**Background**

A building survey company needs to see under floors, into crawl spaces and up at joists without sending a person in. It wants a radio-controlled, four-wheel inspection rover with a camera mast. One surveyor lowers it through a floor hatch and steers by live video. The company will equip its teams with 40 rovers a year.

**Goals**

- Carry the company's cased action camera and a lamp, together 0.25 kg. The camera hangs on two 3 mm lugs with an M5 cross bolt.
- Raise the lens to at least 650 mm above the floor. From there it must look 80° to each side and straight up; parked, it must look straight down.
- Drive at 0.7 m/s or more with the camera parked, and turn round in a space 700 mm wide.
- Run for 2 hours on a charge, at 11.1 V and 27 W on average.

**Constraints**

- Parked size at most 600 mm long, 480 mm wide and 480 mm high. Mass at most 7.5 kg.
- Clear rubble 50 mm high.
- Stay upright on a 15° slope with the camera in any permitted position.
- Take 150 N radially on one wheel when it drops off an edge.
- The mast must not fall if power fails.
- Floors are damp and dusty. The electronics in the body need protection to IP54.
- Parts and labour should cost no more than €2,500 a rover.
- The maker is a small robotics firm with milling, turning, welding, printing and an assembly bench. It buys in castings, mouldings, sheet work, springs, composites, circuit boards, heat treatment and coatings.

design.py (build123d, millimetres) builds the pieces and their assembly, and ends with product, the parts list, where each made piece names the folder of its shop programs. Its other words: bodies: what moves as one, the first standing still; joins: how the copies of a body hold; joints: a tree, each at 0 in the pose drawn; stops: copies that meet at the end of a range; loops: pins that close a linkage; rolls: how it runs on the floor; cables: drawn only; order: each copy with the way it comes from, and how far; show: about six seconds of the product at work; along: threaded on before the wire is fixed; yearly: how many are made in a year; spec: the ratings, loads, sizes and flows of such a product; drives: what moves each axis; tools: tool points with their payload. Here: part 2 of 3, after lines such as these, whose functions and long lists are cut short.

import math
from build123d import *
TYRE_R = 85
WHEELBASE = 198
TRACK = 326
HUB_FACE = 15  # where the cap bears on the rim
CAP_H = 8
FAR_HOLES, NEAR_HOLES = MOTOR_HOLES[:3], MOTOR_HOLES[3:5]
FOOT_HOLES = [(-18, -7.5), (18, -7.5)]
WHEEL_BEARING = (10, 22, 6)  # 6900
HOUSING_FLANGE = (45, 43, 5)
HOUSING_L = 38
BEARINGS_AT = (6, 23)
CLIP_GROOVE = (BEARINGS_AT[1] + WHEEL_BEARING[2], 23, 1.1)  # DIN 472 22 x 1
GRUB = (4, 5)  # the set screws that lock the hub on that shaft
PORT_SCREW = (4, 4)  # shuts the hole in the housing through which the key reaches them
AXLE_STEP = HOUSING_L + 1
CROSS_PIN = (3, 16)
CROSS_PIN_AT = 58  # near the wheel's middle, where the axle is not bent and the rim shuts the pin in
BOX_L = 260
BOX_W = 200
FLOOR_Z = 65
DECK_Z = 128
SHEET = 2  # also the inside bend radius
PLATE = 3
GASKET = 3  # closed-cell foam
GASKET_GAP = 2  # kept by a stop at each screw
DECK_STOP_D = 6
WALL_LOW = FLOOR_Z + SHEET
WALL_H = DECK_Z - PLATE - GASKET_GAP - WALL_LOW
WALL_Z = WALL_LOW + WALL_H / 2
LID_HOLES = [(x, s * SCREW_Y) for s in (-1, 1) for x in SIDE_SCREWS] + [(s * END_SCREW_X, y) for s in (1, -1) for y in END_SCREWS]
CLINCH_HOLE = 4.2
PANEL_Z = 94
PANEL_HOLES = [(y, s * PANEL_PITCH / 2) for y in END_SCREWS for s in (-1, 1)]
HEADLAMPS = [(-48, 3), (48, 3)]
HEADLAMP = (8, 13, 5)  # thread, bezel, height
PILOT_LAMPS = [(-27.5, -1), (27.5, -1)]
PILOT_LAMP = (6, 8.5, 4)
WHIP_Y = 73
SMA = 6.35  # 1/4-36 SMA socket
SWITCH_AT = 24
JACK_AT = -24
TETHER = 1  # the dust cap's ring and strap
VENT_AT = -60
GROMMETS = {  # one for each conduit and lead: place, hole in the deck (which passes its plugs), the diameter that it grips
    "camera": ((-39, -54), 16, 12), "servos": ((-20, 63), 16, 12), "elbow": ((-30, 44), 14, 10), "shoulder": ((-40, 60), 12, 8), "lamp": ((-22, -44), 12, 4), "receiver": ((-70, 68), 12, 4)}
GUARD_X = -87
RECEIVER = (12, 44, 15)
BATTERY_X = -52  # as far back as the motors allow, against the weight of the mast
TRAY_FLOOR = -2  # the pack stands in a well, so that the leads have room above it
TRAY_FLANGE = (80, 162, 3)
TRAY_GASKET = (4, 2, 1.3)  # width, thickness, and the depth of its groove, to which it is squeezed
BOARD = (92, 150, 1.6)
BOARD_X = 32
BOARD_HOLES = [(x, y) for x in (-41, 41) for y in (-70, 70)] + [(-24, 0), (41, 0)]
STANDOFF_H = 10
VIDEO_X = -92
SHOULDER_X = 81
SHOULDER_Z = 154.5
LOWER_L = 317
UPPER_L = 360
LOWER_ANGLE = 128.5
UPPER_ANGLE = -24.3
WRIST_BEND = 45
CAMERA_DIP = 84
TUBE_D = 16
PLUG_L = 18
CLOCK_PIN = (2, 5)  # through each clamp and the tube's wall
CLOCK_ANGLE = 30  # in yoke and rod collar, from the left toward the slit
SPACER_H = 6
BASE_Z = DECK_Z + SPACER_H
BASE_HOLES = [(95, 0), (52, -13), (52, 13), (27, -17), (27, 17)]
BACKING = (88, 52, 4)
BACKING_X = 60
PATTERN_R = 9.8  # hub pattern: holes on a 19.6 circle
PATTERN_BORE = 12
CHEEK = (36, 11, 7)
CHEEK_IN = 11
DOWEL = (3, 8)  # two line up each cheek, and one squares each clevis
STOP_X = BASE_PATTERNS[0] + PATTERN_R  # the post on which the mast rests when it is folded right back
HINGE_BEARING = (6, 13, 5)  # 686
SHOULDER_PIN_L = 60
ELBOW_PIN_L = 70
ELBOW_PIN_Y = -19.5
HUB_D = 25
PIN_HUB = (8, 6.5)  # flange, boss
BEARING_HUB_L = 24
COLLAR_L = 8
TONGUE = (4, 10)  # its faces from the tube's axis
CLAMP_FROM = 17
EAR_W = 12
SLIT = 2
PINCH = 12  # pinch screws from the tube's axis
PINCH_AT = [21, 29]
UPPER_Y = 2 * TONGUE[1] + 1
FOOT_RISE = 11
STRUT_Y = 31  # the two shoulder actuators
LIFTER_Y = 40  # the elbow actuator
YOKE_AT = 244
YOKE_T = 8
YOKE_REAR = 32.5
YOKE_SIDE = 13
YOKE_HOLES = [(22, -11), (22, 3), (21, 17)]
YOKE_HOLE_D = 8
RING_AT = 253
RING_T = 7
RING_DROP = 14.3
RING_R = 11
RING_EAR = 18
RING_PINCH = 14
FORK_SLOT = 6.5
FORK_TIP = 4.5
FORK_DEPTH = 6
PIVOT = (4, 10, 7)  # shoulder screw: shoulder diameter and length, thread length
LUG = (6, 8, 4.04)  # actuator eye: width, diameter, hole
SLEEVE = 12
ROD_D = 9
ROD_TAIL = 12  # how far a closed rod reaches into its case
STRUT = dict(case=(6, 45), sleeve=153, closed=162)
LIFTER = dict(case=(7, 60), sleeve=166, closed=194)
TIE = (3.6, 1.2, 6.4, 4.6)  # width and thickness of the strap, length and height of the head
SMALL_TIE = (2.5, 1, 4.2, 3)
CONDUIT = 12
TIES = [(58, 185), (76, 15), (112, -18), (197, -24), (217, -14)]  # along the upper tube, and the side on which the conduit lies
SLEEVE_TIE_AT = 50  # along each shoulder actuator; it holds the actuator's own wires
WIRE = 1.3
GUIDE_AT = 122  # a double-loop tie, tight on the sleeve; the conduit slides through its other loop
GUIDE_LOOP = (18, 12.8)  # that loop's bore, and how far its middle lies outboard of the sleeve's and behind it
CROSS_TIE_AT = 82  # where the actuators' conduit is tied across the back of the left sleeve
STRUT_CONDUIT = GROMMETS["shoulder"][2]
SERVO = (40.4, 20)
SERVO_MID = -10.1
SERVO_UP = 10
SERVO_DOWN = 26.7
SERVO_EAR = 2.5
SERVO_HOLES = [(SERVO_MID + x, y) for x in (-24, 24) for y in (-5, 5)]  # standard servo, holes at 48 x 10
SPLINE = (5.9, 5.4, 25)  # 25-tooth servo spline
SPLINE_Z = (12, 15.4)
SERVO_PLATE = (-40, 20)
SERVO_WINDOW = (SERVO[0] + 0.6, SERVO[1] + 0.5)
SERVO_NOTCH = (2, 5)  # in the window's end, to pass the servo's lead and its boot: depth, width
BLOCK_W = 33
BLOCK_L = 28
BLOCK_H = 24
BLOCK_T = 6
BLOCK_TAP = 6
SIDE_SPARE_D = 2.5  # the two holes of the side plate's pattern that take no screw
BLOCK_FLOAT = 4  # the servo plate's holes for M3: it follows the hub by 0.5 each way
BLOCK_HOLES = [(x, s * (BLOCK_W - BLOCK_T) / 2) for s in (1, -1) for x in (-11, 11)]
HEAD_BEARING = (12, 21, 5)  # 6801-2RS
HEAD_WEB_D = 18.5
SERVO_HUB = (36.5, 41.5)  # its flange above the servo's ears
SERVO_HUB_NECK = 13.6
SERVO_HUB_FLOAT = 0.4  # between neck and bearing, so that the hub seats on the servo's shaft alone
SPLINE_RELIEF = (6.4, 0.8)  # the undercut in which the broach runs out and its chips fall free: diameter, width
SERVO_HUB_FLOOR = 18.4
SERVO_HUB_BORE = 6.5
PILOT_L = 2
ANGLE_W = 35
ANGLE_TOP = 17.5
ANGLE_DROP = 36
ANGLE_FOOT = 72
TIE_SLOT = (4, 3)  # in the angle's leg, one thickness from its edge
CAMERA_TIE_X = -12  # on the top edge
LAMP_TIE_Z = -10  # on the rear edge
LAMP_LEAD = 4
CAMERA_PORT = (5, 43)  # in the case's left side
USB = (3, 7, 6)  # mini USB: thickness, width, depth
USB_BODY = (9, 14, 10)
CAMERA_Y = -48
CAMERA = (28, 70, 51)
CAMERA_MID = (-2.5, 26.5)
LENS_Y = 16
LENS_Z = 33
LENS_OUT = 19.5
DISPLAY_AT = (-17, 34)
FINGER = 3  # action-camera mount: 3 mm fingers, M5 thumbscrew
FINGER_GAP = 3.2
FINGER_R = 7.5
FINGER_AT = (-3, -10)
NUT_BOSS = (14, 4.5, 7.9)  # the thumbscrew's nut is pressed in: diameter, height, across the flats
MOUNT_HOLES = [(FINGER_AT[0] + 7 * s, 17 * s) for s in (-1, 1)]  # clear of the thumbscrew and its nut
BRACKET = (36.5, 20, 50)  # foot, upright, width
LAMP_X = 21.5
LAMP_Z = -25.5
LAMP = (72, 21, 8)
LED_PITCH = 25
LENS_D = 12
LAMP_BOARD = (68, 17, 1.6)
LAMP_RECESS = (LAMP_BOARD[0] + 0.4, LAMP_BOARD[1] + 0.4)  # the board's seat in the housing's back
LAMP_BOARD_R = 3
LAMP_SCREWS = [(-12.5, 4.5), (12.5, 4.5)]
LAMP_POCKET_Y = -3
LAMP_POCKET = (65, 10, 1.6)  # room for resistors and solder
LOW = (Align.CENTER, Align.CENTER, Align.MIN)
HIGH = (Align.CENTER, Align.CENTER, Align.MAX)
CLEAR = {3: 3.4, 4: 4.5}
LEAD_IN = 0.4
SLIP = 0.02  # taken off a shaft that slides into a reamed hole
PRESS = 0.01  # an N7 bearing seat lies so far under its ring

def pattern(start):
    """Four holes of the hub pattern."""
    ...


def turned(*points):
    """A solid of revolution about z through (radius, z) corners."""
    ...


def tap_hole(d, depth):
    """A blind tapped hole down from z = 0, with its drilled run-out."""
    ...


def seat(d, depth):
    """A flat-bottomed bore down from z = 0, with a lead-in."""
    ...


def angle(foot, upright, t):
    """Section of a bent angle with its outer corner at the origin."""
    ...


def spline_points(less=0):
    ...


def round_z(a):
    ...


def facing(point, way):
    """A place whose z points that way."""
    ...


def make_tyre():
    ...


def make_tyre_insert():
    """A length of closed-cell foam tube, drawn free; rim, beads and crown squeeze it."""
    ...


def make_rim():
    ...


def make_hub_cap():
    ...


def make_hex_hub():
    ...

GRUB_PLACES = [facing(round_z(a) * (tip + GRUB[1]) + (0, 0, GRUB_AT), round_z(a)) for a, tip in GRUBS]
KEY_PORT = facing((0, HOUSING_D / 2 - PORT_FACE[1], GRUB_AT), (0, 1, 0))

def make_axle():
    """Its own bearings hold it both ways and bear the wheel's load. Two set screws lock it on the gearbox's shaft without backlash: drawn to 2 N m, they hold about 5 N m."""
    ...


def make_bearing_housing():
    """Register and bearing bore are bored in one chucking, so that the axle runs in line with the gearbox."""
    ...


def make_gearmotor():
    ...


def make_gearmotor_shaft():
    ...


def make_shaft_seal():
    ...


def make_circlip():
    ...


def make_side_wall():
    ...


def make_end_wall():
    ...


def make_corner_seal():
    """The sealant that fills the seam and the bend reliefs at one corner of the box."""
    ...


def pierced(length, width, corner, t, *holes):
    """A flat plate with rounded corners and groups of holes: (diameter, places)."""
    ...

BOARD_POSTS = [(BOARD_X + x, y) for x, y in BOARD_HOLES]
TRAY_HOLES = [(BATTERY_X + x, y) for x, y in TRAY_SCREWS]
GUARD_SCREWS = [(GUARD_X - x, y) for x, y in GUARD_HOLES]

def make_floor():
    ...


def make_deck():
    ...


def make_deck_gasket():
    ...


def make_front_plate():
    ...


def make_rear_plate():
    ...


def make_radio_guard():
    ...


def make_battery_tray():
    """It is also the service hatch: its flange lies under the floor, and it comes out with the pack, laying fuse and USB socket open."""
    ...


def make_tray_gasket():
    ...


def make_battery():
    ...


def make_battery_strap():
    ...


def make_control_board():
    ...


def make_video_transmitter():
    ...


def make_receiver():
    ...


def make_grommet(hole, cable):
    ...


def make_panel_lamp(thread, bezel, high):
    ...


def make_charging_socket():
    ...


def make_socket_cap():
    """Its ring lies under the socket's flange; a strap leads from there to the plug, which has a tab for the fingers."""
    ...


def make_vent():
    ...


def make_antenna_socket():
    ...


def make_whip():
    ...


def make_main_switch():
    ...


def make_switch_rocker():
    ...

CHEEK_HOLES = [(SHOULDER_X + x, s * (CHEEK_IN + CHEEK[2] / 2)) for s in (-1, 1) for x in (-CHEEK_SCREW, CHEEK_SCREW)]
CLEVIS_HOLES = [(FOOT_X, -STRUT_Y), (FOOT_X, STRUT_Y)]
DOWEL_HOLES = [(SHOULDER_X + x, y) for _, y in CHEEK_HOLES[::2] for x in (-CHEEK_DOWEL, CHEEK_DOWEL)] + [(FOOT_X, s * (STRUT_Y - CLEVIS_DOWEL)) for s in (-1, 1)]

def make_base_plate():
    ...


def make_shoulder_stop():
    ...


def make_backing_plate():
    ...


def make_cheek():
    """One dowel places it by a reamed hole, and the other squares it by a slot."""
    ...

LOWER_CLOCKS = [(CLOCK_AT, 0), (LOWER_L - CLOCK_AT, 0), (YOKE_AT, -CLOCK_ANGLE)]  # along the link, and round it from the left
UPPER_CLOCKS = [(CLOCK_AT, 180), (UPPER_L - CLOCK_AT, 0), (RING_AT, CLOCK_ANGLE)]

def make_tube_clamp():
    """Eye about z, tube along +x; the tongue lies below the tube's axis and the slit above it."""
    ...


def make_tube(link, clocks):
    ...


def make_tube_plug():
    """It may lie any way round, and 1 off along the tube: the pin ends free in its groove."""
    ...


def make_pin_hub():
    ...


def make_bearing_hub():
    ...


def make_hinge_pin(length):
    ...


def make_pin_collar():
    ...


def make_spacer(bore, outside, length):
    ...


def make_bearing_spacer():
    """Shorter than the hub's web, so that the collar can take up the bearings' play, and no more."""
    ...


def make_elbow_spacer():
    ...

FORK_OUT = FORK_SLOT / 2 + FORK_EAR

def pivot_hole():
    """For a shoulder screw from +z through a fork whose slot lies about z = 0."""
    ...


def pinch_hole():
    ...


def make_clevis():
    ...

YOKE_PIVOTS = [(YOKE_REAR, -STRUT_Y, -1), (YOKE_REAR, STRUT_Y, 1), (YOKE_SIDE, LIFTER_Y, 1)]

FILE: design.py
def make_yoke():
    """Clamps the lower tube (along z); x points behind it. Two forks take the shoulder rods, the third the elbow actuator."""
    rear, wing, side, front = YOKE_REAR + FORK_TIP, STRUT_Y + FORK_OUT, LIFTER_Y + FORK_OUT, YOKE_SIDE - FORK_TIP
    neck = YOKE_REAR - FORK_DEPTH - 3
    with BuildPart() as yoke:
        with BuildSketch() as outline:
            Polygon((0, -RING_R), (8, -RING_R - 1), (neck, -wing), (rear, -wing), (rear, -16), (rear - 7, -9), (rear - 7, 9), (rear, 16), (rear, wing), (neck, wing), (neck, side),
                    (front, side), (front, 22), (0, RING_R), align=None)
            Circle(RING_R)
            Rectangle(RING_EAR, EAR_W, align=(Align.MAX, Align.CENTER))
            fillet([v for v in outline.vertices() if v.X > 1 or -RING_R < v.X < -1], 2.2)
            with Locations(*[(rear, y) for _, y, _ in YOKE_PIVOTS[:2]], (front, LIFTER_Y)):
                RectangleRounded(2 * (FORK_TIP + FORK_DEPTH), FORK_SLOT, 2.2, mode=Mode.SUBTRACT)
            Rectangle(RING_EAR, SLIT, align=(Align.MAX, Align.CENTER), mode=Mode.SUBTRACT)
            with Locations(*YOKE_HOLES):
                Circle(YOKE_HOLE_D / 2, mode=Mode.SUBTRACT)
        extrude(amount=YOKE_T / 2, both=True)
        with Locations((0, 0, YOKE_T / 2)):
            add(seat(TUBE_D, YOKE_T), mode=Mode.SUBTRACT)
        with Locations(facing((-RING_PINCH, 0, 0), (0, -1, 0))):
            add(pinch_hole(), mode=Mode.SUBTRACT)
        with Locations(facing((0, 0, 0), round_z(90 + CLOCK_ANGLE))):
            Cylinder(CLOCK_PIN[0] / 2, RING_R, align=LOW, mode=Mode.SUBTRACT)
        with Locations(*[facing((x, y, 0), (0, s, 0)) for x, y, s in YOKE_PIVOTS]):
            add(pivot_hole(), mode=Mode.SUBTRACT)
    return yoke.part


def make_rod_collar():
    """Clamps the upper tube (along z); x points below it."""
    fork, tip = LIFTER_Y - UPPER_Y, RING_DROP + FORK_TIP
    top = RING_DROP - FORK_DEPTH - 3.5
    with BuildPart() as collar:
        with BuildSketch() as outline:
            Polygon((top, -5), (tip, -2), (tip, fork + FORK_OUT), (top, fork + FORK_OUT), align=None)
            Circle(RING_R)
            Rectangle(RING_EAR, EAR_W, align=(Align.MAX, Align.CENTER))
            fillet([v for v in outline.vertices() if v.X > 1 and abs(v.Y) > 0.1 or -RING_R < v.X < -1], 2.2)
            with Locations((tip, fork)):
                RectangleRounded(2 * (FORK_TIP + FORK_DEPTH), FORK_SLOT, 2.2, mode=Mode.SUBTRACT)
            Rectangle(RING_EAR, SLIT, align=(Align.MAX, Align.CENTER), mode=Mode.SUBTRACT)
        extrude(amount=RING_T / 2, both=True)
        with Locations((0, 0, RING_T / 2)):
            add(seat(TUBE_D, RING_T), mode=Mode.SUBTRACT)
        with Locations(facing((-RING_PINCH, 0, 0), (0, -1, 0))):
            add(pinch_hole(), mode=Mode.SUBTRACT)
        with Locations(facing((0, 0, 0), round_z(90 + CLOCK_ANGLE))):
            Cylinder(CLOCK_PIN[0] / 2, RING_R, align=LOW, mode=Mode.SUBTRACT)
        with Locations(facing((RING_DROP, fork, 0), (0, 1, 0))):
            add(pivot_hole(), mode=Mode.SUBTRACT)
    return collar.part


def cross_head(d, high):
    """The head of a small pan-head screw, standing on z = 0."""
    with BuildPart() as head:
        add(turned((0, 0), (d / 2, 0), (d / 2, 0.5 * high), (0.3 * d, high), (0, high)))
        with Locations((0, 0, high)), PolarLocations(0, 2, 45, 180):
            Box(0.55 * d, 0.14 * d, 0.6 * high, align=HIGH, mode=Mode.SUBTRACT)
    return head.part


def eye_lug(length):
    """An actuator's eye about y, with its shank along +x."""
    wide, d, hole = LUG
    with BuildPart() as lug:
        with BuildSketch(Plane.XZ):
            Circle(d / 2)
            Rectangle(length, d, align=(Align.MIN, Align.CENTER))
            Circle(hole / 2, mode=Mode.SUBTRACT)
        extrude(amount=wide / 2, both=True)
    return lug.part


def make_strut_case():
    start, end = STRUT["case"]
    with BuildPart() as case:
        with BuildSketch(Plane.YZ.offset(start)):
            RectangleRounded(18, 15, 2)
        extrude(amount=end - start)
        chamfer(case.faces().sort_by(Axis.X)[-1].edges(), 1)
        with Locations(*[facing((x, s * 6, s * 7.5), (0, 0, s)) for x in (start + 3, end - 8) for s in (-1, 1)]):  # the screws that close it
            add(cross_head(3, 0.9))
        add(eye_lug(start))
        with Locations(facing((end, 0, 0), (1, 0, 0))):
            Cylinder(ROD_D / 2 + 0.05, ROD_TAIL + 1, align=HIGH, mode=Mode.SUBTRACT)
    return case.part


def make_lifter_case():
    start, end = LIFTER["case"]
    with BuildPart() as case:
        with BuildSketch(Plane.XZ):
            Polygon((start, -7), (end, -7), (end, 9.5), (end - 8, 9.5), (end - 8, 14), (start, 14), align=None)
        extrude(amount=9, both=True)
        fillet(case.edges().filter_by(Axis.X).filter_by(lambda e: e.length > 20), 2)
        add(eye_lug(start))
        with Locations(facing((end, 0, 0), (1, 0, 0))):
            Cylinder(ROD_D / 2 + 0.05, ROD_TAIL + 1, align=HIGH, mode=Mode.SUBTRACT)
    return case.part


def make_sleeve(unit):
    with BuildPart() as sleeve:
        with BuildSketch(Plane.YZ.offset(unit["case"][1])):
            RectangleRounded(SLEEVE, SLEEVE, 1.5)
            Circle(ROD_D / 2 + 0.05, mode=Mode.SUBTRACT)
        extrude(amount=unit["sleeve"] + 1 - unit["case"][1])
        with Locations(*[facing((unit["sleeve"] - 4.5, s * SLEEVE / 2, 0), (0, s, 0)) for s in (-1, 1)]):
            Cylinder(1.5, 0.6, align=HIGH, mode=Mode.SUBTRACT)
        with BuildSketch(Plane.YZ.offset(unit["sleeve"] - 1)):  # seam of the rod's guide
            Rectangle(2 * SLEEVE, 2 * SLEEVE)
            RectangleRounded(SLEEVE - 0.6, SLEEVE - 0.6, 1.2, mode=Mode.SUBTRACT)
        extrude(amount=0.4, mode=Mode.SUBTRACT)
    return sleeve.part


def make_rod(unit):
    """Its eye is at the origin, and it runs back along +x into the sleeve."""
    with BuildPart() as rod:
        with BuildSketch(Plane.YZ.offset(7)):
            Circle(ROD_D / 2)
        extrude(amount=unit["closed"] - unit["case"][1] - 7 + ROD_TAIL)
        add(eye_lug(7))
        with BuildSketch(Plane.YZ.offset(9)):  # seam of the eye's end piece
            Circle(ROD_D)
            Circle(ROD_D / 2 - 0.3, mode=Mode.SUBTRACT)
        extrude(amount=0.4, mode=Mode.SUBTRACT)
    return rod.part


def tie_round(bundle, size=TIE):
    """A cable tie drawn tight round that section, its head toward -y."""
    wide, t, *head = size
    with BuildPart() as tie:
        with BuildSketch():
            offset(bundle, t)
            with Locations((0, bundle.bounding_box().min.Y - head[1] / 2 - 0.3)):
                RectangleRounded(*head, 1)
            add(bundle, mode=Mode.SUBTRACT)
        extrude(amount=wide / 2, both=True)
    return tie.part


def make_tube_tie():
    with BuildSketch() as bundle:
        with Locations((TUBE_D / 2 - 1, 0)):
            SlotCenterToCenter(TUBE_D - 2, TUBE_D)
    return tie_round(bundle.sketch)


def make_sleeve_tie():
    """Round a sleeve and the three wires on its front."""
    with BuildSketch() as bundle:
        RectangleRounded(SLEEVE, SLEEVE, 1.5)
        Polygon((-SLEEVE / 2 + 1.5, -SLEEVE / 2), (-1.5 * WIRE, -SLEEVE / 2 - WIRE), (1.5 * WIRE, -SLEEVE / 2 - WIRE), (SLEEVE / 2 - 1.5, -SLEEVE / 2), align=None)
    return tie_round(bundle.sketch)


def make_guide_tie():
    """Its strap is wider than the conduit's corrugations, and rides on their crests."""
    (wide, t, *_), (bore, off) = TIE, GUIDE_LOOP
    with BuildSketch() as bundle:
        RectangleRounded(SLEEVE, SLEEVE, 1.5)
    tight = tie_round(bundle.sketch)
    with BuildPart() as tie:
        add(tight)
        with BuildSketch(), Locations((off, off)):
            Circle(bore / 2 + t)
            Circle(bore / 2, mode=Mode.SUBTRACT)
        extrude(amount=wide / 2, both=True)
    return tie.part


def make_cross_tie():
    """It lies at 45 degrees round a sleeve and the conduit that crosses behind it."""
    sleeve, conduit = [d * math.sqrt(2) + TIE[0] for d in (SLEEVE, STRUT_CONDUIT)]
    middle = (SLEEVE + STRUT_CONDUIT) / 2
    with BuildSketch() as bundle:
        RectangleRounded(sleeve, SLEEVE, 1.5)
        Polygon((sleeve / 2, SLEEVE / 2 - 1.5), (conduit / 2, middle + 2), (-conduit / 2, middle + 2), (-sleeve / 2, SLEEVE / 2 - 1.5), align=None)
        with Locations((0, middle)):
            RectangleRounded(conduit, STRUT_CONDUIT, 2)
    return tie_round(bundle.sketch)


def make_conduit_tie(d):
    with BuildSketch() as bundle:
        Circle(d / 2)
    return tie_round(bundle.sketch, TIE if d > LAMP_LEAD else SMALL_TIE)


def make_head_tie(d):
    """Round the web of the camera angle, whose edge lies on x = 0, and a lead of that diameter against the edge."""
    with BuildSketch() as bundle:
        Polygon((-PLATE, -PLATE / 2), (0, -PLATE / 2), (d / 2, -d / 2), (d / 2, d / 2), (0, PLATE / 2), (-PLATE, PLATE / 2), align=None)
        with Locations((d / 2, 0)):
            Circle(d / 2)
    return tie_round(bundle.sketch, SMALL_TIE)


# ---------------------------------------------------------------- head
SERVO_CASE_SCREWS = [(SERVO_MID + x * (SERVO[0] / 2 - 2.5), y * (SERVO[1] / 2 - 2.5), 0.8 - SERVO_DOWN) for x in (-1, 1) for y in (-1, 1)]


def make_servo():
    long, wide = SERVO
    with BuildPart() as case:
        with BuildSketch(Plane.XY.offset(-SERVO_DOWN)):
            with Locations((SERVO_MID, 0)):
                RectangleRounded(long, wide, 1.5)
        extrude(amount=SERVO_DOWN + SERVO_UP - 1.5)
        with BuildSketch(Plane.XY.offset(SERVO_UP - 1.5)) as hump:  # over the gears
            with Locations((SERVO_MID + 4, 0)):
                Rectangle(long - 8, wide)
            fillet(hump.vertices().group_by(Axis.X)[0], 9)
            fillet(hump.vertices().group_by(Axis.X)[-1], 1.5)
        extrude(amount=1.5)
        with BuildSketch(Plane.XY.offset(6 - SERVO_DOWN), Plane.XY.offset(-4.5)):  # seams of the two lids
            with Locations((SERVO_MID, 0)):
                Rectangle(long + 1, wide + 1)
                RectangleRounded(long - 0.5, wide - 0.5, 1.3, mode=Mode.SUBTRACT)
        extrude(amount=0.3, mode=Mode.SUBTRACT)
        with BuildSketch():
            with Locations((SERVO_MID, 0)):
                RectangleRounded(54.5, wide, 1.5)
            with Locations(*SERVO_HOLES):
                Circle(2.2, mode=Mode.SUBTRACT)
        extrude(amount=SERVO_EAR)
        with Locations((0, 0, SERVO_UP)):
            Cylinder(6.5, 1.6, align=LOW)
            Cylinder(SPLINE[0] / 2 + 0.05, 6, mode=Mode.SUBTRACT)
        with Locations(*SERVO_CASE_SCREWS):
            Cylinder(1.7, 1, align=HIGH, mode=Mode.SUBTRACT)
    return case.part


def make_servo_output():
    with BuildPart() as output:
        with Locations((0, 0, SPLINE_Z[0])):
            Cylinder(SPLINE[0] / 2, 4.9, align=HIGH)
        with BuildSketch(Plane.XY.offset(SPLINE_Z[0])):
            Polygon(*spline_points(0.02), align=None)
        extrude(amount=SPLINE_Z[1] - SPLINE_Z[0])
        with Locations((0, 0, SPLINE_Z[1])):
            Cylinder(1.5, 5, align=HIGH, mode=Mode.SUBTRACT)
    return output.part


def make_servo_plate():
    with BuildPart() as plate:
        with BuildSketch():
            with Locations((sum(SERVO_PLATE) / 2, 0)):
                RectangleRounded(SERVO_PLATE[1] - SERVO_PLATE[0], BLOCK_W, 3)
            with Locations((SERVO_MID, 0)):
                RectangleRounded(*SERVO_WINDOW, 1.5, mode=Mode.SUBTRACT)
            with Locations((SERVO_MID + SERVO_WINDOW[0] / 2, 0)):
                RectangleRounded(2 * SERVO_NOTCH[0], SERVO_NOTCH[1], 1, mode=Mode.SUBTRACT)
        extrude(amount=PLATE)
        with Locations(*SERVO_HOLES):
            Hole(1.5)
        with Locations(*BLOCK_HOLES):
            Hole(BLOCK_FLOAT / 2)
        with Locations(*SPARE_HOLES):
            Hole(CLEAR[3] / 2)
    return plate.part


SPARE_HOLES = [(x, s * (BLOCK_W - BLOCK_T) / 2) for s in (1, -1) for x in (-35, -27)]


def make_side_plate():
    with BuildPart() as plate:
        with BuildSketch() as outline:
            Rectangle(BLOCK_L, BLOCK_H)
            with Locations((0, BLOCK_H / 2 + 3), (0, -BLOCK_H / 2 - 3)):
                Circle(5.5, mode=Mode.SUBTRACT)
            with Locations((BLOCK_L / 2 + 2, 0), (-BLOCK_L / 2 - 2, 0)):
                Circle(3.5, mode=Mode.SUBTRACT)
        extrude(amount=BLOCK_T)
        with Locations((0, 0, BLOCK_T)):
            add(seat(PATTERN_BORE, BLOCK_T), mode=Mode.SUBTRACT)
        with Locations(*pattern(45)):
            Hole(1.5)
        with Locations(*pattern(0)[::2]):
            Hole(SIDE_SPARE_D / 2)
        with Locations(*[facing((x, s * BLOCK_H / 2, BLOCK_T / 2), (0, s, 0)) for x, _ in BLOCK_HOLES[:2] for s in (-1, 1)]):
            add(tap_hole(3, BLOCK_TAP), mode=Mode.SUBTRACT)
    return plate.part


def make_bearing_plate():
    with BuildPart() as plate:
        add(pierced(BLOCK_L, BLOCK_W, 3, BLOCK_T, (CLEAR[3], BLOCK_HOLES), (HEAD_WEB_D, [(0, 0)])))
        with Locations((0, 0, BLOCK_T)):
            add(seat(HEAD_BEARING[1] - PRESS, HEAD_BEARING[2]), mode=Mode.SUBTRACT)
    return plate.part


def servo_hub_profile():
    shaft, pilot, c = (HEAD_BEARING[0] - SLIP / 2) / 2, (PATTERN_BORE - 2 * SLIP) / 2, LEAD_IN
    (back, face), step = SERVO_HUB, BLOCK_H + BLOCK_T + SERVO_HUB_FLOAT
    return [(shaft - c, SPLINE_Z[0]), (shaft, SPLINE_Z[0] + c), (shaft, step), (SERVO_HUB_NECK / 2, step), (SERVO_HUB_NECK / 2, back), (HUB_D / 2 - c, back), (HUB_D / 2, back + c),
            (HUB_D / 2, face), (pilot, face), (pilot, face + PILOT_L - c), (pilot - c, face + PILOT_L)]


def make_servo_hub():
    top = SERVO_HUB[1] + PILOT_L
    with BuildPart() as hub:
        add(turned((0, SPLINE_Z[0]), *servo_hub_profile(), (0, top)))
        with Locations((0, 0, top)):
            CounterBoreHole(CLEAR[3] / 2, SERVO_HUB_BORE / 2, top - SERVO_HUB_FLOOR)
        with BuildSketch(Plane.XY.offset(SPLINE_Z[0])):
            Polygon(*spline_points(), align=None)
        extrude(amount=SPLINE_Z[1] - SPLINE_Z[0], mode=Mode.SUBTRACT)
        with Locations((0, 0, SPLINE_Z[1])):
            Cylinder(SPLINE_RELIEF[0] / 2, SPLINE_RELIEF[1], align=HIGH, mode=Mode.SUBTRACT)
        with Locations(*pattern(45)):
            Hole(CLEAR[3] / 2)
        with Locations(*pattern(0)):
            Hole(1.5)
    return hub.part


def make_camera_angle():
    """The leg lies on z = 0 about the tilt axis; the foot rises along +z at y = -ANGLE_DROP."""
    with BuildPart() as bracket:
        extrude(Plane.YZ * Pos(-ANGLE_DROP, 0) * angle(ANGLE_DROP + ANGLE_TOP, ANGLE_FOOT, PLATE), amount=ANGLE_W / 2, both=True)
        Cylinder(PATTERN_BORE / 2 + 0.1, 3 * PLATE, mode=Mode.SUBTRACT)
        with PolarLocations(PATTERN_R, 8):
            Hole(CLEAR[3] / 2)
        with BuildSketch():
            with Locations((CAMERA_TIE_X, ANGLE_TOP - PLATE - TIE_SLOT[1] / 2), Location((PLATE + (TIE_SLOT[1] - ANGLE_W) / 2, LAMP_TIE_Z), 90)):
                Rectangle(*TIE_SLOT)
        extrude(amount=PLATE, mode=Mode.SUBTRACT)
        with Locations(*[Location((x, -ANGLE_DROP, -CAMERA_Y - y), (90, 0, 0)) for x, y in MOUNT_HOLES]):
            Hole(CLEAR[3] / 2)
    return bracket.part


def make_lamp_bracket():
    """The foot lies on z = 0 and runs back along +x from the upright."""
    foot, upright, wide = BRACKET
    with BuildPart() as bracket:
        extrude(Plane.XZ * angle(foot, upright, SHEET), amount=wide / 2, both=True)
        with Locations(*[(LAMP_X - x, -y) for x, y in MOUNT_HOLES]):
            Hole(CLEAR[3] / 2)
        with Locations(*[Location((0, y, LAMP_Z + z + ANGLE_DROP - PLATE), (0, 90, 0)) for y, z in LAMP_SCREWS]):
            Hole(CLEAR[3] / 2)
    return bracket.part


MOUNT_Z = PLATE + SHEET - ANGLE_DROP
FINGER_STEP = FINGER + FINGER_GAP
FINGER_FACE = FINGER_STEP + FINGER / 2


def make_camera_mount():
    rise = FINGER_AT[1] - MOUNT_Z
    with BuildPart() as mount:
        with BuildSketch():
            RectangleRounded(22, 43, 4)
            with Locations(*[(x - FINGER_AT[0], y) for x, y in MOUNT_HOLES]):
                Circle(CLEAR[3] / 2, mode=Mode.SUBTRACT)
        extrude(amount=PLATE)
        with BuildSketch(Plane.XZ):
            Rectangle(2 * FINGER_R, rise, align=(Align.CENTER, Align.MIN))
            with Locations((0, rise)):
                Circle(FINGER_R)
                Circle(2.6, mode=Mode.SUBTRACT)
        extrude(amount=FINGER_FACE, both=True)
        with BuildSketch(Plane.XZ.offset(-FINGER_FACE)):
            with Locations((0, rise)):
                Circle(NUT_BOSS[0] / 2)
                RegularPolygon(NUT_BOSS[2] / 2, 6, major_radius=False, mode=Mode.SUBTRACT)
        extrude(amount=-NUT_BOSS[1])
        with Locations(*[(0, s * FINGER_STEP / 2, rise - FINGER_R - 3) for s in (-1, 1)]):
            Box(3 * FINGER_R, FINGER_GAP, 3 * FINGER_R, align=LOW, mode=Mode.SUBTRACT)
    return mount.part


def make_camera_case():
    """x is the line of sight; the origin lies on the tilt axis, in the middle of the case's width."""
    (deep, wide, high), (x, z) = CAMERA, CAMERA_MID
    front, top = x + deep / 2, z + high / 2
    with BuildPart() as case:
        with Locations((x, 0, z)):
            Box(deep, wide, high)
        fillet(case.edges(), 4.5)
        with BuildSketch(Plane.YZ.offset(x - deep / 2 + 5)):  # seam of the rear door
            with Locations((0, z)):
                Rectangle(wide + 2, high + 2)
                RectangleRounded(wide - 1.2, high - 1.2, 4, mode=Mode.SUBTRACT)
        extrude(amount=0.7, mode=Mode.SUBTRACT)
        with BuildSketch(Plane.YZ.offset(front - 5)):  # lens port
            with Locations((LENS_Y, LENS_Z)):
                RectangleRounded(37, 35, 4)
        extrude(amount=LENS_OUT - front + 5)
        chamfer(case.faces().sort_by(Axis.X)[-1].edges(), 1)
        with Locations(facing((LENS_OUT, LENS_Y, LENS_Z), (1, 0, 0))):
            Box(26, 26, 2, align=HIGH, mode=Mode.SUBTRACT)
        with BuildSketch(Plane.YZ.offset(LENS_OUT)), Locations((LENS_Y, LENS_Z)):  # step in the port's frame
            RectangleRounded(30, 29, 2)
        extrude(amount=-0.6, mode=Mode.SUBTRACT)
        with Locations((front, *DISPLAY_AT)):
            Box(2, 13, 18, mode=Mode.SUBTRACT)
            with Locations((0, -9, 0)):  # window of the status lights
                Box(0.8, 3, 18, mode=Mode.SUBTRACT)
        with Locations(facing((x + 6, -wide / 2, 28), (0, -1, 0))):  # microphone
            Cylinder(0.6, 1, align=HIGH, mode=Mode.SUBTRACT)
        with Locations(Location((CAMERA_PORT[0], wide / 2, CAMERA_PORT[1]), (-90, 0, 0))):
            Box(*USB, align=HIGH, mode=Mode.SUBTRACT)
        with Locations(facing((front, -18, 14), (1, 0, 0)), facing((x, -wide / 2, 17), (0, -1, 0)), facing((x, -23, top - 1), (0, 0, 1))):  # buttons
            add(turned((0, 0), (7.5, 0), (7, 2), (5.6, 2), (5.6, 1.2), (5, 1.2), (5, 3), (0, 3.2)))
        with BuildSketch(Plane.XZ.offset(-30)) as latch:
            Polygon((x - 17, top - 6), (x - 13, top - 6), (x - 13, top - 1), (x + 10, top - 1), (x + 12, top + 2), (x + 8, top + 3.5), (x - 15, top + 4.5), (x - 17, top + 3), align=None)
            fillet(latch.vertices().group_by(Axis.Y)[-2], 15)
            with Locations((x - 8, top + 4.2)):  # seam of the latch's hinge
                Rectangle(0.6, 1.4, mode=Mode.SUBTRACT)
        extrude(amount=42)
        with Locations((x - deep / 2 - 1, 0, z - high / 2 + 5)):  # hinge of the door
            Cylinder(2.5, 44, rotation=(90, 0, 0))
        for s in (-1, 1):
            with BuildSketch(Plane.XZ.offset(s * FINGER_STEP / 2)):
                with Locations(FINGER_AT):
                    Rectangle(2 * FINGER_R, 12, align=(Align.CENTER, Align.MIN))
                    Circle(FINGER_R)
                    Circle(2.6, mode=Mode.SUBTRACT)
            extrude(amount=FINGER / 2 + 0.07, both=True)
    return case.part


def make_camera_lens():
    with BuildPart() as lens:
        Box(26, 26, 1, align=LOW)
        add(turned((0, 1), (11, 1), (11, 1.6), (9.5, 1.6), (9, 1.2), (7.5, 1.2), (7.5, 1.7), (6.5, 1.4), (3, 1.8), (0, 1.9)))
    return lens.part


def make_camera_display():
    with BuildPart() as display:
        Box(0.8, 13, 18)
    return display.part


def make_camera_plug():
    with BuildPart() as plug:
        Box(*USB_BODY, align=LOW)
        fillet(plug.edges().filter_by(Axis.Y).group_by(Axis.Z)[-1], 2)
        Box(*USB, align=HIGH)
    return plug.part


KNOB_FLOOR = 35  # where the bolt's head lies in the knob


def make_thumbscrew():
    with BuildPart() as screw:
        add(turned((0, -21), (2.5, -21), (2.5, 0), (5.5, 0), (5.5, 3), (4.3, 8), (4.3, 20), (6.5, 28), (0, 28)))
        with BuildSketch(Plane.XY.offset(28)) as knob:
            Circle(12.5)
            with PolarLocations(17, 4, 45):
                Circle(8.5, mode=Mode.SUBTRACT)
            fillet(knob.vertices().filter_by(lambda v: abs(v.X * v.Y) > 1), 1.5)
        extrude(amount=10)
        with Locations((0, 0, KNOB_FLOOR)):
            Cylinder(4.5, 3, align=LOW, mode=Mode.SUBTRACT)
    return screw.part


LEDS = [(k * LED_PITCH, 0) for k in (-1, 0, 1)]


def make_lamp_housing():
    """Its back lies on z = 0."""
    with BuildPart() as housing:
        with BuildSketch():
            RectangleRounded(*LAMP[:2], 4.5)
        extrude(amount=LAMP[2])
        with BuildSketch():
            RectangleRounded(*LAMP_RECESS, LAMP_BOARD_R)
        extrude(amount=LAMP_BOARD[2], mode=Mode.SUBTRACT)
        with BuildSketch(Plane.XY.offset(LAMP_BOARD[2])):
            with Locations((0, LAMP_POCKET_Y)):
                RectangleRounded(*LAMP_POCKET[:2], 3)
        extrude(amount=LAMP_POCKET[2], mode=Mode.SUBTRACT)
        with Locations(*LEDS):
            Hole(LENS_D / 2)
        with Locations(LAMP_SCREWS[0]):
            Hole(CLEAR[3] / 2)
        with Locations(LAMP_SCREWS[1]):
            Hole(1.5)
    return housing.part


def make_lamp_board():
    return pierced(*LAMP_BOARD[:2], LAMP_BOARD_R, LAMP_BOARD[2], (3.2, LAMP_SCREWS))


def make_lamp_seal():
    """The silicone that covers the lead's two joints on the back of the board, and grips its sheath."""
    r = LAMP_LEAD / 2
    return turned((r, 0), (r + 1.5, 0), (r + 1.5, 3), (r + 0.6, 7), (r, 7))


def make_lamp_seam():
    """The silicone that fills the gap between the board's edge and the housing, all round."""
    with BuildPart() as seam:
        with BuildSketch():
            RectangleRounded(*LAMP_RECESS, LAMP_BOARD_R)
            RectangleRounded(*LAMP_BOARD[:2], LAMP_BOARD_R, mode=Mode.SUBTRACT)
        extrude(amount=LAMP_BOARD[2])
    return seam.part


def make_lamp_lens():
    r, high = LENS_D / 2 - 0.05, LAMP[2] - LAMP_BOARD[2]
    return turned((3.3, 0), (4, 0), (r, 3), (r, high), (4.5, high), (2.5, high - 1.5), (0, high - 0.5), (0, 3), (3.3, 3))


# ---------------------------------------------------------------- standard parts
def make_screw(kind, d, length):
    r, c = d / 2, 0.12 * d
    head, key, top = {
        "ISO4762": ([(0.75 * d + 0.5, 0), (0.75 * d + 0.5, 0.9 * d), (0.65 * d + 0.5, d)], {3: 2.5, 4: 3}[d], d),
        "ISO7380": ([(0.95 * d, 0), (0.95 * d, 0.08 * d), (0.86 * d, 0.22 * d), (0.66 * d, 0.42 * d), (0.4 * d, 0.55 * d)], {3: 2, 4: 2.5}[d], 0.55 * d),
        "ISO10642": ([(1.12 * d, 0)], {3: 2, 4: 2.5}[d], 0),
        "ISO4026": ([], r, 0)}[kind]
    with BuildPart() as screw:
        add(turned((0, -length), (r - c, -length), (r, c - length), (r, -0.62 * d if kind == "ISO10642" else 0), *head, (0, top)))
        with BuildSketch(Plane.XY.offset(top)):
            RegularPolygon(key / 2, 6, major_radius=False)
        extrude(amount=-0.4 * d, mode=Mode.SUBTRACT)
    return screw.part


def make_collar_screw(length, collar):
    with BuildPart() as screw:
        add(make_screw("ISO7380", 3, length))
        add(turned((1.5, 0), (collar / 2, 0), (collar / 2, 0.4), (1.5, 0.7)))
    return screw.part

def make_pivot_screw():
    d, shoulder, thread = PIVOT
    with BuildPart() as screw:
        add(turned((0, -thread), (1.2, -thread), (1.5, 0.3 - thread), (1.5, -1.5), (1.1, -1.5), (1.1, 0), (d / 2, 0), (d / 2, shoulder), (3.5, shoulder), (3.5, shoulder + 2.6), (3.1, shoulder + 3), (0, shoulder + 3)))
        with BuildSketch(Plane.XY.offset(shoulder + 3)):
            RegularPolygon(1, 6, major_radius=False)
        extrude(amount=-1.5, mode=Mode.SUBTRACT)
    return screw.part


def make_nut(d, flats, high):
    with BuildPart() as nut:
        with BuildSketch():
            RegularPolygon(flats / 2, 6, major_radius=False)
            Circle(d / 2, mode=Mode.SUBTRACT)
        extrude(amount=high)
    return nut.part


def make_lock_nut():
    with BuildPart() as nut:
        add(make_nut(3, 5.5, 2.4))
        add(turned((1.5, 2.4), (2.6, 2.4), (2.6, 3.6), (2.2, 4), (1.5, 4)))
    return nut.part


def make_dome_nut():
    with BuildPart() as nut:
        add(make_nut(5, 8, 4))
        add(turned((2.5, 4), (3.8, 4), (3.8, 6.2), (3.3, 8.1), (1.9, 9.5), (0, 10), (0, 7.5), (2.5, 7.5)))
    return nut.part


def make_clinch_nut():
    return turned((1.5, -0.9), (CLINCH_HOLE / 2, -0.9), (CLINCH_HOLE / 2, 0), (3.15, 0), (3.15, 1.5), (1.5, 1.5))


def make_spring_pin(d, long):  # drawn squeezed into its hole
    with BuildPart() as pin:
        Cylinder(d / 2, long, align=HIGH)
        chamfer(pin.edges().filter_by(GeomType.CIRCLE), 0.2 * d, 0.1 * d)
        Hole(0.3 * d)
        with Locations((0, -d / 2)):
            Box(0.12 * d, d, long, align=HIGH, mode=Mode.SUBTRACT)
    return pin.part


def make_dowel():
    with BuildPart() as dowel:
        Cylinder(DOWEL[0] / 2, DOWEL[1], align=LOW)
        chamfer(dowel.edges().filter_by(GeomType.CIRCLE), 0.3)
    return dowel.part


def race(bearing):
    return (bearing[0] + 0.32 * (bearing[1] - bearing[0])) / 2


def make_inner_ring(bearing):
    r, out, wide = bearing[0] / 2, race(bearing), bearing[2]
    return turned((r + 0.2, 0), (out, 0), (out, wide), (r + 0.2, wide), (r, wide - 0.2), (r, 0.2))


def make_outer_ring(bearing):
    r, out, wide = race(bearing) + 0.01, bearing[1] / 2, bearing[2]
    shield = out - 0.25 * (out - bearing[0] / 2)
    return turned((r, 0.3), (shield, 0.3), (shield, 0), (out - 0.3, 0), (out, 0.3), (out, wide - 0.3), (out - 0.3, wide), (shield, wide), (shield, wide - 0.3), (r, wide - 0.3))


# ---------------------------------------------------------------- places
X, Y, Z = Vector(1, 0, 0), Vector(0, 1, 0), Vector(0, 0, 1)
FLIP = Rot(180, 0, 0)


def heading(a):
    return Vector(math.cos(math.radians(a)), 0, math.sin(math.radians(a)))


def frame(origin, x, z):
    return Plane(origin, x_dir=x, z_dir=z).location


def along(origin, a):
    """x at that angle above the forward level, y to the left."""
    return Pos(origin) * Rot(0, -a, 0)


def slope(a, b):
    return math.degrees(math.atan2(b.Z - a.Z, b.X - a.X))


def spot(place, x=0, y=0, z=0):
    return (place * Pos(x, y, z)).position


def axis_of(place, x=0, y=0, z=1):
    return spot(place, x, y, z) - place.position


CORNERS = {"front right": (1, -1), "rear right": (-1, -1), "front left": (1, 1), "rear left": (-1, 1)}
DRIVES = [frame((e * WHEELBASE / 2, s * BOX_W / 2, TYRE_R), X * -s, Y * s) for e, s in CORNERS.values()]
MOTORS = [d * Pos(0, 0, -SHEET) for d in DRIVES]
RIMS = [d * Pos(0, 0, (TRACK - BOX_W) / 2) for d in DRIVES]
TYRES = [frame(r.position, X, -Y) for r in RIMS]  # all four chevrons run the same way
WHEEL_SEATS = [d * Pos(0, 0, z) for d in DRIVES for z in BEARINGS_AT]
SIDES = [frame((0, s * BOX_W / 2, WALL_Z), X * s, Y * -s) for s in (-1, 1)]
ENDS = [frame((e * BOX_L / 2, 0, WALL_Z), Y * -e, X * -e) for e in (1, -1)]
FRONT, REAR = [frame((e * (BOX_L / 2 + SHEET), 0, PANEL_Z), Y * e, X * e) for e in (1, -1)]
TAB_NUTS = [p * Pos(x, y, -3 * SHEET if x else -2 * SHEET) * FLIP for p in (FRONT, REAR) for x, y in PANEL_HOLES]
SWITCH, JACK = REAR * Pos(SWITCH_AT, 0, 0), REAR * Pos(JACK_AT, 0, TETHER)
BOARD_AT = Pos(BOARD_X, 0, FLOOR_Z + STANDOFF_H)
TRAY_AT = Pos(BATTERY_X, 0, FLOOR_Z)
RECEIVER_AT = Pos(GUARD_X - SHEET - RECEIVER[0] / 2, 0, DECK_Z + 2 * SHEET)

SHOULDER = Vector(SHOULDER_X, 0, SHOULDER_Z)
ELBOW = SHOULDER + heading(LOWER_ANGLE) * LOWER_L
WRIST = ELBOW + Y * UPPER_Y + heading(UPPER_ANGLE) * UPPER_L
LOWER, UPPER = along(SHOULDER, LOWER_ANGLE), along(ELBOW + Y * UPPER_Y, UPPER_ANGLE)
CLAMPS = [frame(SHOULDER, heading(LOWER_ANGLE), -Y), frame(ELBOW, -heading(LOWER_ANGLE), -Y), frame(UPPER.position, heading(UPPER_ANGLE), Y), frame(WRIST, -heading(UPPER_ANGLE), -Y)]
TUBE_ENDS = [c * facing((CLAMP_FROM, 0, 0), X) for c in CLAMPS]
HUBS = [c * Pos(0, 0, -TONGUE[0]) for c in CLAMPS[:3]]
CHEEKS = [frame(SHOULDER + Y * s * CHEEK_IN, X * -s, Y * s) for s in (-1, 1)]
HINGE_SEATS = [c * Pos(0, 0, CHEEK[2] - HINGE_BEARING[2]) for c in CHEEKS] + [HUBS[2], HUBS[2] * Pos(0, 0, BEARING_HUB_L - HINGE_BEARING[2])]
COLLARS = [c * Pos(0, 0, CHEEK[2]) * Rot(0, 0, 90) for c in CHEEKS] + [HUBS[1] * Pos(0, 0, sum(PIN_HUB)) * Rot(0, 0, 180), HUBS[2] * Pos(0, 0, BEARING_HUB_L) * Rot(0, 0, 180)]
PIN_SCREWS = [h * facing((-HINGE_BEARING[0] / 2 - 3, 0, sum(PIN_HUB) - PIN_HUB[1] / 2), -X) for h in HUBS[:2]] + [c * facing((HINGE_BEARING[0] / 2 + 3, 0, COLLAR_L / 2), X) for c in COLLARS]
YOKE = along(spot(LOWER, YOKE_AT), LOWER_ANGLE + 90)
RING = along(spot(UPPER, RING_AT), UPPER_ANGLE - 90)
CLOCKS = [(link, *clocks[k], way) for ends in (((0, 1), (1, -1)), ((2, -1),)) for link, clocks in ((LOWER, LOWER_CLOCKS), (UPPER, UPPER_CLOCKS)) for k, way in ends]
TUBE_PLUGS = [link * frame((at - way * PLUG_L / 2, 0, 0), (0, round_z(a).X, round_z(a).Y), X * way) for link, at, a, way in CLOCKS]  # so that the four clamps, yoke and collar don't crush the tubes
CLOCK_PINS = [p * facing((r, 0, PLUG_L / 2), X) for p, r in zip(TUBE_PLUGS, [TONGUE[1]] * 4 + [RING_R] * 2)]
PINCHES = [c * facing((x, EAR_W / 2, PINCH), Y) for c in CLAMPS for x in PINCH_AT] + [r * facing((-RING_PINCH, -EAR_W / 2, 0), -Y) for r in (YOKE, RING)]
FEET = [Vector(x, y, BASE_Z + PLATE + FOOT_RISE) for x, y in CLEVIS_HOLES] + [spot(YOKE, YOKE_SIDE, LIFTER_Y)]
EYES = [spot(YOKE, x, y) for x, y, _ in YOKE_PIVOTS[:2]] + [spot(RING, RING_DROP, LIFTER_Y - UPPER_Y)]
CASES = [along(a, slope(a, b)) for a, b in zip(FEET, EYES)]
RODS = [along(b, slope(b, a)) for a, b in zip(FEET, EYES)]
PIVOTS = [facing(p - Y * s * FORK_SLOT / 2, Y * s) for pair in zip(FEET, EYES) for p in pair for s in [math.copysign(1, p.Y)]]
TIE_PLACES = [UPPER * frame((s, 0, 0), (0, math.cos(math.radians(a)), math.sin(math.radians(a))), -X) for s, a in TIES]

PAN_AXIS, PAN_UP = heading(UPPER_ANGLE + WRIST_BEND), heading(UPPER_ANGLE + WRIST_BEND + 90)
PAN = frame(WRIST + Y * (TONGUE[1] + BLOCK_W / 2) - PAN_AXIS * BLOCK_H / 2, PAN_UP, PAN_AXIS)
TILT = frame(spot(PAN, 0, -BLOCK_H / 2, SERVO_HUB[1] + BLOCK_W / 2), -PAN_UP, -Y)
BLOCKS = [PAN, TILT]
OUTPUTS = [PAN, frame(TILT.position, heading(-CAMERA_DIP), -Y)]
SIDE_PLATES = [b * frame((0, s * (BLOCK_W / 2 - BLOCK_T), BLOCK_H / 2), X, Y * s) for b in BLOCKS for s in (1, -1)]
HEAD_SEATS = [b * Pos(0, 0, BLOCK_H + BLOCK_T - HEAD_BEARING[2]) for b in BLOCKS]
ANGLE = OUTPUTS[1] * Pos(0, 0, SERVO_HUB[1])
HEAD = along(ANGLE.position + Y * CAMERA_Y, -CAMERA_DIP)
LAMP_AT = HEAD * frame((LAMP_X, 0, LAMP_Z), Y, X)
PORT = HEAD * frame((CAMERA_PORT[0], CAMERA[1] / 2, CAMERA_PORT[1]), X, Y)
CAMERA_TIE = ANGLE * frame((CAMERA_TIE_X, ANGLE_TOP, PLATE / 2), Y, -X)
LAMP_TIE = ANGLE * frame((-ANGLE_W / 2, LAMP_TIE_Z, PLATE / 2), -X, -Y)
LEFT_CONDUIT = [Vector(p) for p in ((-11, 60, 185), (-20, 61, 233), (-60, 64, 274), (-122, 70, 297), (-159, 72, 345), (-146, 63, 398), (-108, 52, 417), (-72, 40, 399))]
CONDUIT_TIES = [facing(b, (b - a).normalized() + (c - b).normalized()) * Rot(0, 0, turn) for k, turn in ((1, 0), (6, 180)) for a, b, c in [LEFT_CONDUIT[k - 1:k + 2]]]  # they keep the slit conduit shut at its bends
STOP_TIE_Z = DECK_Z - PLATE - 2 - TIE[0] / 2  # a tie against the underside of each grommet takes the pull off the plugs

if __name__ == "__main__":
    tyre, insert, rim, cap, hex_hub, axle, housing = make_tyre(), make_tyre_insert(), make_rim(), make_hub_cap(), make_hex_hub(), make_axle(), make_bearing_housing()
    motor, motor_shaft, seal, circlip, cross_pin = make_gearmotor(), make_gearmotor_shaft(), make_shaft_seal(), make_circlip(), make_spring_pin(*CROSS_PIN)
    side_wall, end_wall, corner_seal, clinch, lock_nut = make_side_wall(), make_end_wall(), make_corner_seal(), make_clinch_nut(), make_lock_nut()
    set_screw, servo_screw, tray_screw, deck_stop = make_screw("ISO4026", 3, 3), make_collar_screw(6, 6.9), make_collar_screw(8, 9), make_spacer(3.2, DECK_STOP_D, GASKET_GAP)
    button = {n: make_screw("ISO7380", 3, n) for n in (5, 6, 8, 10, 12, 14, 16)}
    socket = {n: make_screw("ISO4762", 3, n) for n in (6, 10, 12, 14, 30)}
    m4 = {n: make_screw("ISO7380", 4, n) for n in (8, 16)}
    inner = {b: make_inner_ring(b) for b in (WHEEL_BEARING, HINGE_BEARING, HEAD_BEARING)}
    outer = {b: make_outer_ring(b) for b in inner}
    cap_screw, standoff, base_spacer = make_screw("ISO10642", 4, 16), make_spacer(3, CLINCH_HOLE, STANDOFF_H), make_spacer(4.3, 8, SPACER_H)
    grommet = {d: make_grommet(hole, d) for _, hole, d in GROMMETS.values()}
    grommets = [Pos(*at, DECK_Z) * grommet[d] for at, _, d in GROMMETS.values()]
    conduit_tie = {d: make_conduit_tie(d) for d in grommet}
    stop_ties = [Pos(*at, STOP_TIE_Z) * conduit_tie[d] for at, _, d in GROMMETS.values()]
    headlamp, pilot_lamp, nut_8, nut_6 = make_panel_lamp(*HEADLAMP), make_panel_lamp(*PILOT_LAMP), make_nut(8, 10, 2), make_nut(6, 8, 2)
    cheek, clevis, clamp, plug, pin_hub, collar, pivot = make_cheek(), make_clevis(), make_tube_clamp(), make_tube_plug(), make_pin_hub(), make_pin_collar(), make_pivot_screw()
    strut_case, strut_sleeve, strut_rod, tube_tie, sleeve_tie = make_strut_case(), make_sleeve(STRUT), make_rod(STRUT), make_tube_tie(), make_sleeve_tie()
    servo, output, servo_plate, side_plate, bearing_plate = make_servo(), make_servo_output(), make_servo_plate(), make_side_plate(), make_bearing_plate()
    servo_hub, lamp_lens, case_screw = make_servo_hub(), make_lamp_lens(), cross_head(3.3, 1.3)
    dowel, clock_pin, guide_tie = make_dowel(), make_spring_pin(*CLOCK_PIN), make_guide_tie()
    grub, port_screw = make_screw("ISO4026", *GRUB), make_screw("ISO7380", *PORT_SCREW)
    assembly = Compound(children=[
        Pos(0, 0, FLOOR_Z) * make_floor(),  # Floor-1
        *[p * side_wall for p in SIDES],  # Side wall
        *[p * end_wall for p in ENDS],  # End wall
        *[Location((0, 0, WALL_Z), turn) * corner_seal for turn in ((180, 0, 0), (0, 0, 180), (0, 0, 0), (0, 180, 0))],  # Corner seal
        Pos(0, 0, DECK_Z - PLATE - (GASKET + GASKET_GAP) / 2) * make_deck_gasket(),  # Deck gasket-1
        *[Pos(x, y, WALL_LOW + WALL_H) * deck_stop for x, y in LID_HOLES],  # Deck stop
        Pos(0, 0, DECK_Z - PLATE) * make_deck(),  # Deck-1
        FRONT * Pos(0, 0, -SHEET) * make_front_plate(),  # Front plate-1
        REAR * Pos(0, 0, -SHEET) * make_rear_plate(),  # Rear plate-1
        *[Pos(x, y, WALL_LOW + SHEET) * clinch for x, y in LID_HOLES],  # Floor nut
        *[Pos(x, y, WALL_LOW + WALL_H - SHEET) * FLIP * clinch for x, y in LID_HOLES],  # Deck nut
        *[p * clinch for p in TAB_NUTS],  # Plate nut
        *[m * Pos(x, y) * FLIP * clinch for m in MOTORS for x, y in FOOT_HOLES],  # Housing nut
        *[Pos(x, y, WALL_LOW) * clinch for x, y in TRAY_HOLES],  # Tray nut
        *[Pos(x, y, FLOOR_Z) * FLIP * button[6] for x, y in LID_HOLES],  # Floor screw
        *[Pos(x, y, DECK_Z) * button[10] for x, y in LID_HOLES],  # Deck screw
        *[p * Pos(x, y) * button[8] for p in (FRONT, REAR) for x, y in PANEL_HOLES],  # Plate screw
        *[FRONT * Pos(x, y) * headlamp for x, y in HEADLAMPS],  # Headlamp
        *[FRONT * Pos(x, y, -SHEET) * FLIP * nut_8 for x, y in HEADLAMPS],  # Headlamp nut
        *[FRONT * Pos(x, y) * pilot_lamp for x, y in PILOT_LAMPS],  # Pilot lamp
        *[FRONT * Pos(x, y, -SHEET) * FLIP * nut_6 for x, y in PILOT_LAMPS],  # Pilot lamp nut
        SWITCH * make_main_switch(),  # Main switch-1
        SWITCH * Pos(0, 0, 1) * Rot(0, -10, 0) * make_switch_rocker(),  # Switch rocker-1
        JACK * make_charging_socket(),  # Charging socket-1
        REAR * Pos(JACK_AT, 0, -SHEET) * FLIP * nut_8,  # Charging socket nut-1
        JACK * make_socket_cap(),  # Socket cap-1
        REAR * Pos(VENT_AT, 0, -SHEET) * FLIP * make_vent(),  # Vent-1
        REAR * Pos(WHIP_Y, 0) * make_antenna_socket(),  # Antenna socket-1
        REAR * Pos(WHIP_Y, 0) * make_nut(SMA, 8, 2),  # Antenna nut-1
        REAR * Pos(WHIP_Y, 0) * make_whip(),  # Whip antenna-1
        *[Pos(x, y, FLOOR_Z) * standoff for x, y in BOARD_POSTS],  # Standoff
        BOARD_AT * make_control_board(),  # Control board-1
        *[BOARD_AT * Pos(x, y, BOARD[2]) * button[6] for x, y in BOARD_HOLES],  # Board screw
        TRAY_AT * make_battery_tray(),  # Battery tray-1
        TRAY_AT * Pos(0, 0, -sum(TRAY_GASKET[1:]) / 2) * make_tray_gasket(),  # Tray gasket-1
        *[Pos(x, y, FLOOR_Z - TRAY_FLANGE[2]) * FLIP * tray_screw for x, y in TRAY_HOLES],  # Tray screw
        TRAY_AT * Pos(0, 0, TRAY_FLOOR) * make_battery(),  # Battery-1
        TRAY_AT * make_battery_strap(),  # Battery strap-1
        Pos(VIDEO_X, 0, WALL_LOW) * make_video_transmitter(),  # Video transmitter-1
        frame((GUARD_X, 0, DECK_Z), -X, Z) * make_radio_guard(),  # Radio guard-1
        *[Pos(x, y, DECK_Z + SHEET) * button[10] for x, y in GUARD_SCREWS],  # Guard screw
        *[Pos(x, y, DECK_Z - PLATE) * FLIP * lock_nut for x, y in GUARD_SCREWS],  # Guard nut
        RECEIVER_AT * make_receiver(),  # Receiver-1
        *grommets[:2],  # Large grommet
        grommets[2],  # Medium grommet-1
        grommets[3],  # Small grommet-1
        *grommets[4:],  # Lead grommet
        *[m * motor for m in MOTORS],  # Gearmotor
        *[m * motor_shaft for m in MOTORS],  # Gearmotor shaft
        *[d * Pos(x, y) * button[5] for d in DRIVES for x, y in NEAR_HOLES],  # Motor screw
        *[d * axle for d in DRIVES],  # Axle
        *[d * p * grub for d in DRIVES for p in GRUB_PLACES],  # Axle set screw
        *[d * housing for d in DRIVES],  # Bearing housing
        *[d * KEY_PORT * port_screw for d in DRIVES],  # Port screw
        *[d * Pos(x, y, HOUSING_FLANGE[2]) * socket[10] for d in DRIVES for x, y in FAR_HOLES + FOOT_HOLES],  # Housing screw
        *[p * inner[WHEEL_BEARING] for p in WHEEL_SEATS],  # Wheel bearing inner
        *[p * outer[WHEEL_BEARING] for p in WHEEL_SEATS],  # Wheel bearing outer
        *[d * Pos(0, 0, CLIP_GROOVE[0] + 0.03) * circlip for d in DRIVES],  # Circlip
        *[d * Pos(0, 0, HOUSING_L) * FLIP * seal for d in DRIVES],  # Shaft seal
        *[d * Pos(0, 0, AXLE_STEP) * hex_hub for d in DRIVES],  # Hex hub
        *[d * facing((0, CROSS_PIN[1] / 2, CROSS_PIN_AT), Y) * cross_pin for d in DRIVES],  # Cross pin
        *[p * rim for p in RIMS],  # Rim
        *[p * tyre for p in TYRES],  # Tyre
        *[p * insert for p in TYRES],  # Tyre insert
        *[p * Pos(0, 0, HUB_FACE) * cap for p in RIMS],  # Hub cap
        *[p * Pos(0, 0, HUB_FACE + CAP_H) * cap_screw for p in RIMS],  # Cap screw
        Pos(BACKING_X, 0, DECK_Z - PLATE - BACKING[2]) * make_backing_plate(),  # Backing plate-1
        *[Pos(x, y, DECK_Z) * base_spacer for x, y in BASE_HOLES],  # Base spacer
        Pos(0, 0, BASE_Z) * make_base_plate(),  # Base plate-1
        *[Pos(x, y, BASE_Z + PLATE) * m4[16] for x, y in BASE_HOLES],  # Base screw
        *[Pos(x, y, BASE_Z) * dowel for x, y in DOWEL_HOLES],  # Base dowel
        Pos(STOP_X, 0, BASE_Z + PLATE) * make_shoulder_stop(),  # Shoulder stop-1
        Pos(STOP_X, 0, BASE_Z) * FLIP * button[10],  # Stop screw-1
        *[p * cheek for p in CHEEKS],  # Cheek
        *[Pos(x, y, BASE_Z) * FLIP * button[8] for x, y in CHEEK_HOLES],  # Cheek screw
        *[frame(p, X * math.copysign(1, p.Y), Z) * clevis for p in FEET[:2]],  # Clevis
        *[Pos(x, y, BASE_Z) * FLIP * m4[8] for x, y in CLEVIS_HOLES],  # Clevis screw
        *[p * clamp for p in CLAMPS],  # Tube clamp
        LOWER * frame((CLAMP_FROM, 0, 0), Y, X) * make_tube(LOWER_L, LOWER_CLOCKS),  # Lower tube-1
        UPPER * frame((CLAMP_FROM, 0, 0), Y, X) * make_tube(UPPER_L, UPPER_CLOCKS),  # Upper tube-1
        *[p * plug for p in TUBE_PLUGS],  # Tube plug
        *[p * clock_pin for p in CLOCK_PINS],  # Clamp pin
        *[p * socket[12] for p in PINCHES],  # Pinch screw
        *[p * pin_hub for p in HUBS[:2]],  # Pin hub
        *[p * Pos(x, y, PIN_HUB[0]) * socket[14] for p in HUBS[:2] for x, y in pattern(45)],  # Pin hub screw
        HUBS[2] * make_bearing_hub(),  # Bearing hub-1
        *[HUBS[2] * Pos(x, y, BEARING_HUB_L) * socket[30] for x, y in pattern(45)],  # Bearing hub screw
        *[p * inner[HINGE_BEARING] for p in HINGE_SEATS],  # Hinge bearing inner
        *[p * outer[HINGE_BEARING] for p in HINGE_SEATS],  # Hinge bearing outer
        facing(SHOULDER - Y * SHOULDER_PIN_L / 2, Y) * make_hinge_pin(SHOULDER_PIN_L),  # Shoulder pin-1
        facing(ELBOW + Y * ELBOW_PIN_Y, Y) * make_hinge_pin(ELBOW_PIN_L),  # Elbow pin-1
        facing(ELBOW + Y * TONGUE[1], Y) * make_elbow_spacer(),  # Elbow spacer-1
        HUBS[2] * Pos(0, 0, HINGE_BEARING[2]) * make_bearing_spacer(),  # Bearing spacer-1
        *[p * collar for p in COLLARS],  # Pin collar
        *[p * set_screw for p in PIN_SCREWS],  # Pin set screw
        YOKE * make_yoke(),  # Yoke-1
        RING * make_rod_collar(),  # Rod collar-1
        *[p * strut_case for p in CASES[:2]],  # Shoulder actuator motor
        *[p * strut_sleeve for p in CASES[:2]],  # Shoulder actuator sleeve
        *[p * strut_rod for p in RODS[:2]],  # Shoulder actuator rod
        CASES[2] * make_lifter_case(),  # Elbow actuator motor-1
        CASES[2] * make_sleeve(LIFTER),  # Elbow actuator sleeve-1
        RODS[2] * make_rod(LIFTER),  # Elbow actuator rod-1
        *[p * pivot for p in PIVOTS],  # Pivot screw
        *[p * tube_tie for p in TIE_PLACES],  # Tube tie
        *[c * frame((SLEEVE_TIE_AT, 0, 0), Y, X) * sleeve_tie for c in CASES[:2]],  # Sleeve tie
        *[c * frame((GUIDE_AT, 0, 0), Y * s, X * s) * guide_tie for c, s in zip(CASES, (-1, 1))],  # Guide tie
        CASES[1] * frame((CROSS_TIE_AT, 0, 0), Y - X, X + Y) * make_cross_tie(),  # Cross tie-1
        *[p * conduit_tie[CONDUIT] for p in CONDUIT_TIES] + stop_ties[:2],  # Conduit tie
        stop_ties[2],  # Medium stop tie-1
        stop_ties[3],  # Small stop tie-1
        *stop_ties[4:],  # Lead stop tie
        *[b * servo for b in BLOCKS],  # Servo
        *[b * Pos(p) * FLIP * case_screw for b in BLOCKS for p in SERVO_CASE_SCREWS],  # Servo case screw
        *[p * output for p in OUTPUTS],  # Servo output
        *[b * Pos(0, 0, -PLATE) * servo_plate for b in BLOCKS],  # Servo plate
        *[b * Pos(x, y, SERVO_EAR) * servo_screw for b in BLOCKS for x, y in SERVO_HOLES],  # Servo screw
        *[p * side_plate for p in SIDE_PLATES],  # Side plate
        *[b * Pos(x, y, -PLATE) * FLIP * button[8] for b in BLOCKS for x, y in BLOCK_HOLES],  # Servo plate screw
        *[b * Pos(0, 0, BLOCK_H) * bearing_plate for b in BLOCKS],  # Bearing plate
        *[b * Pos(x, y, BLOCK_H + BLOCK_T) * button[10] for b in BLOCKS for x, y in BLOCK_HOLES],  # Bearing plate screw
        *[p * inner[HEAD_BEARING] for p in HEAD_SEATS],  # Head bearing inner
        *[p * outer[HEAD_BEARING] for p in HEAD_SEATS],  # Head bearing outer
        *[p * servo_hub for p in OUTPUTS],  # Servo hub
        *[p * Pos(0, 0, SERVO_HUB_FLOOR) * socket[6] for p in OUTPUTS],  # Spline screw
        *[CLAMPS[3] * Pos(x, y, -TONGUE[0]) * button[12] for x, y in pattern(0)],  # Wrist screw
        *[PAN * Pos(x, y, SERVO_HUB[0]) * FLIP * button[10] for x, y in pattern(45)],  # Pan screw
        ANGLE * make_camera_angle(),  # Camera angle-1
        *[ANGLE * Pos(x, y, PLATE) * button[8] for x, y in pattern(0)],  # Angle screw
        HEAD * frame((LAMP_X, 0, PLATE - ANGLE_DROP), -X, Z) * make_lamp_bracket(),  # Lamp bracket-1
        HEAD * Pos(FINGER_AT[0], 0, MOUNT_Z) * make_camera_mount(),  # Camera mount-1
        *[HEAD * Pos(x, y, MOUNT_Z + PLATE) * button[14] for x, y in MOUNT_HOLES],  # Mount screw
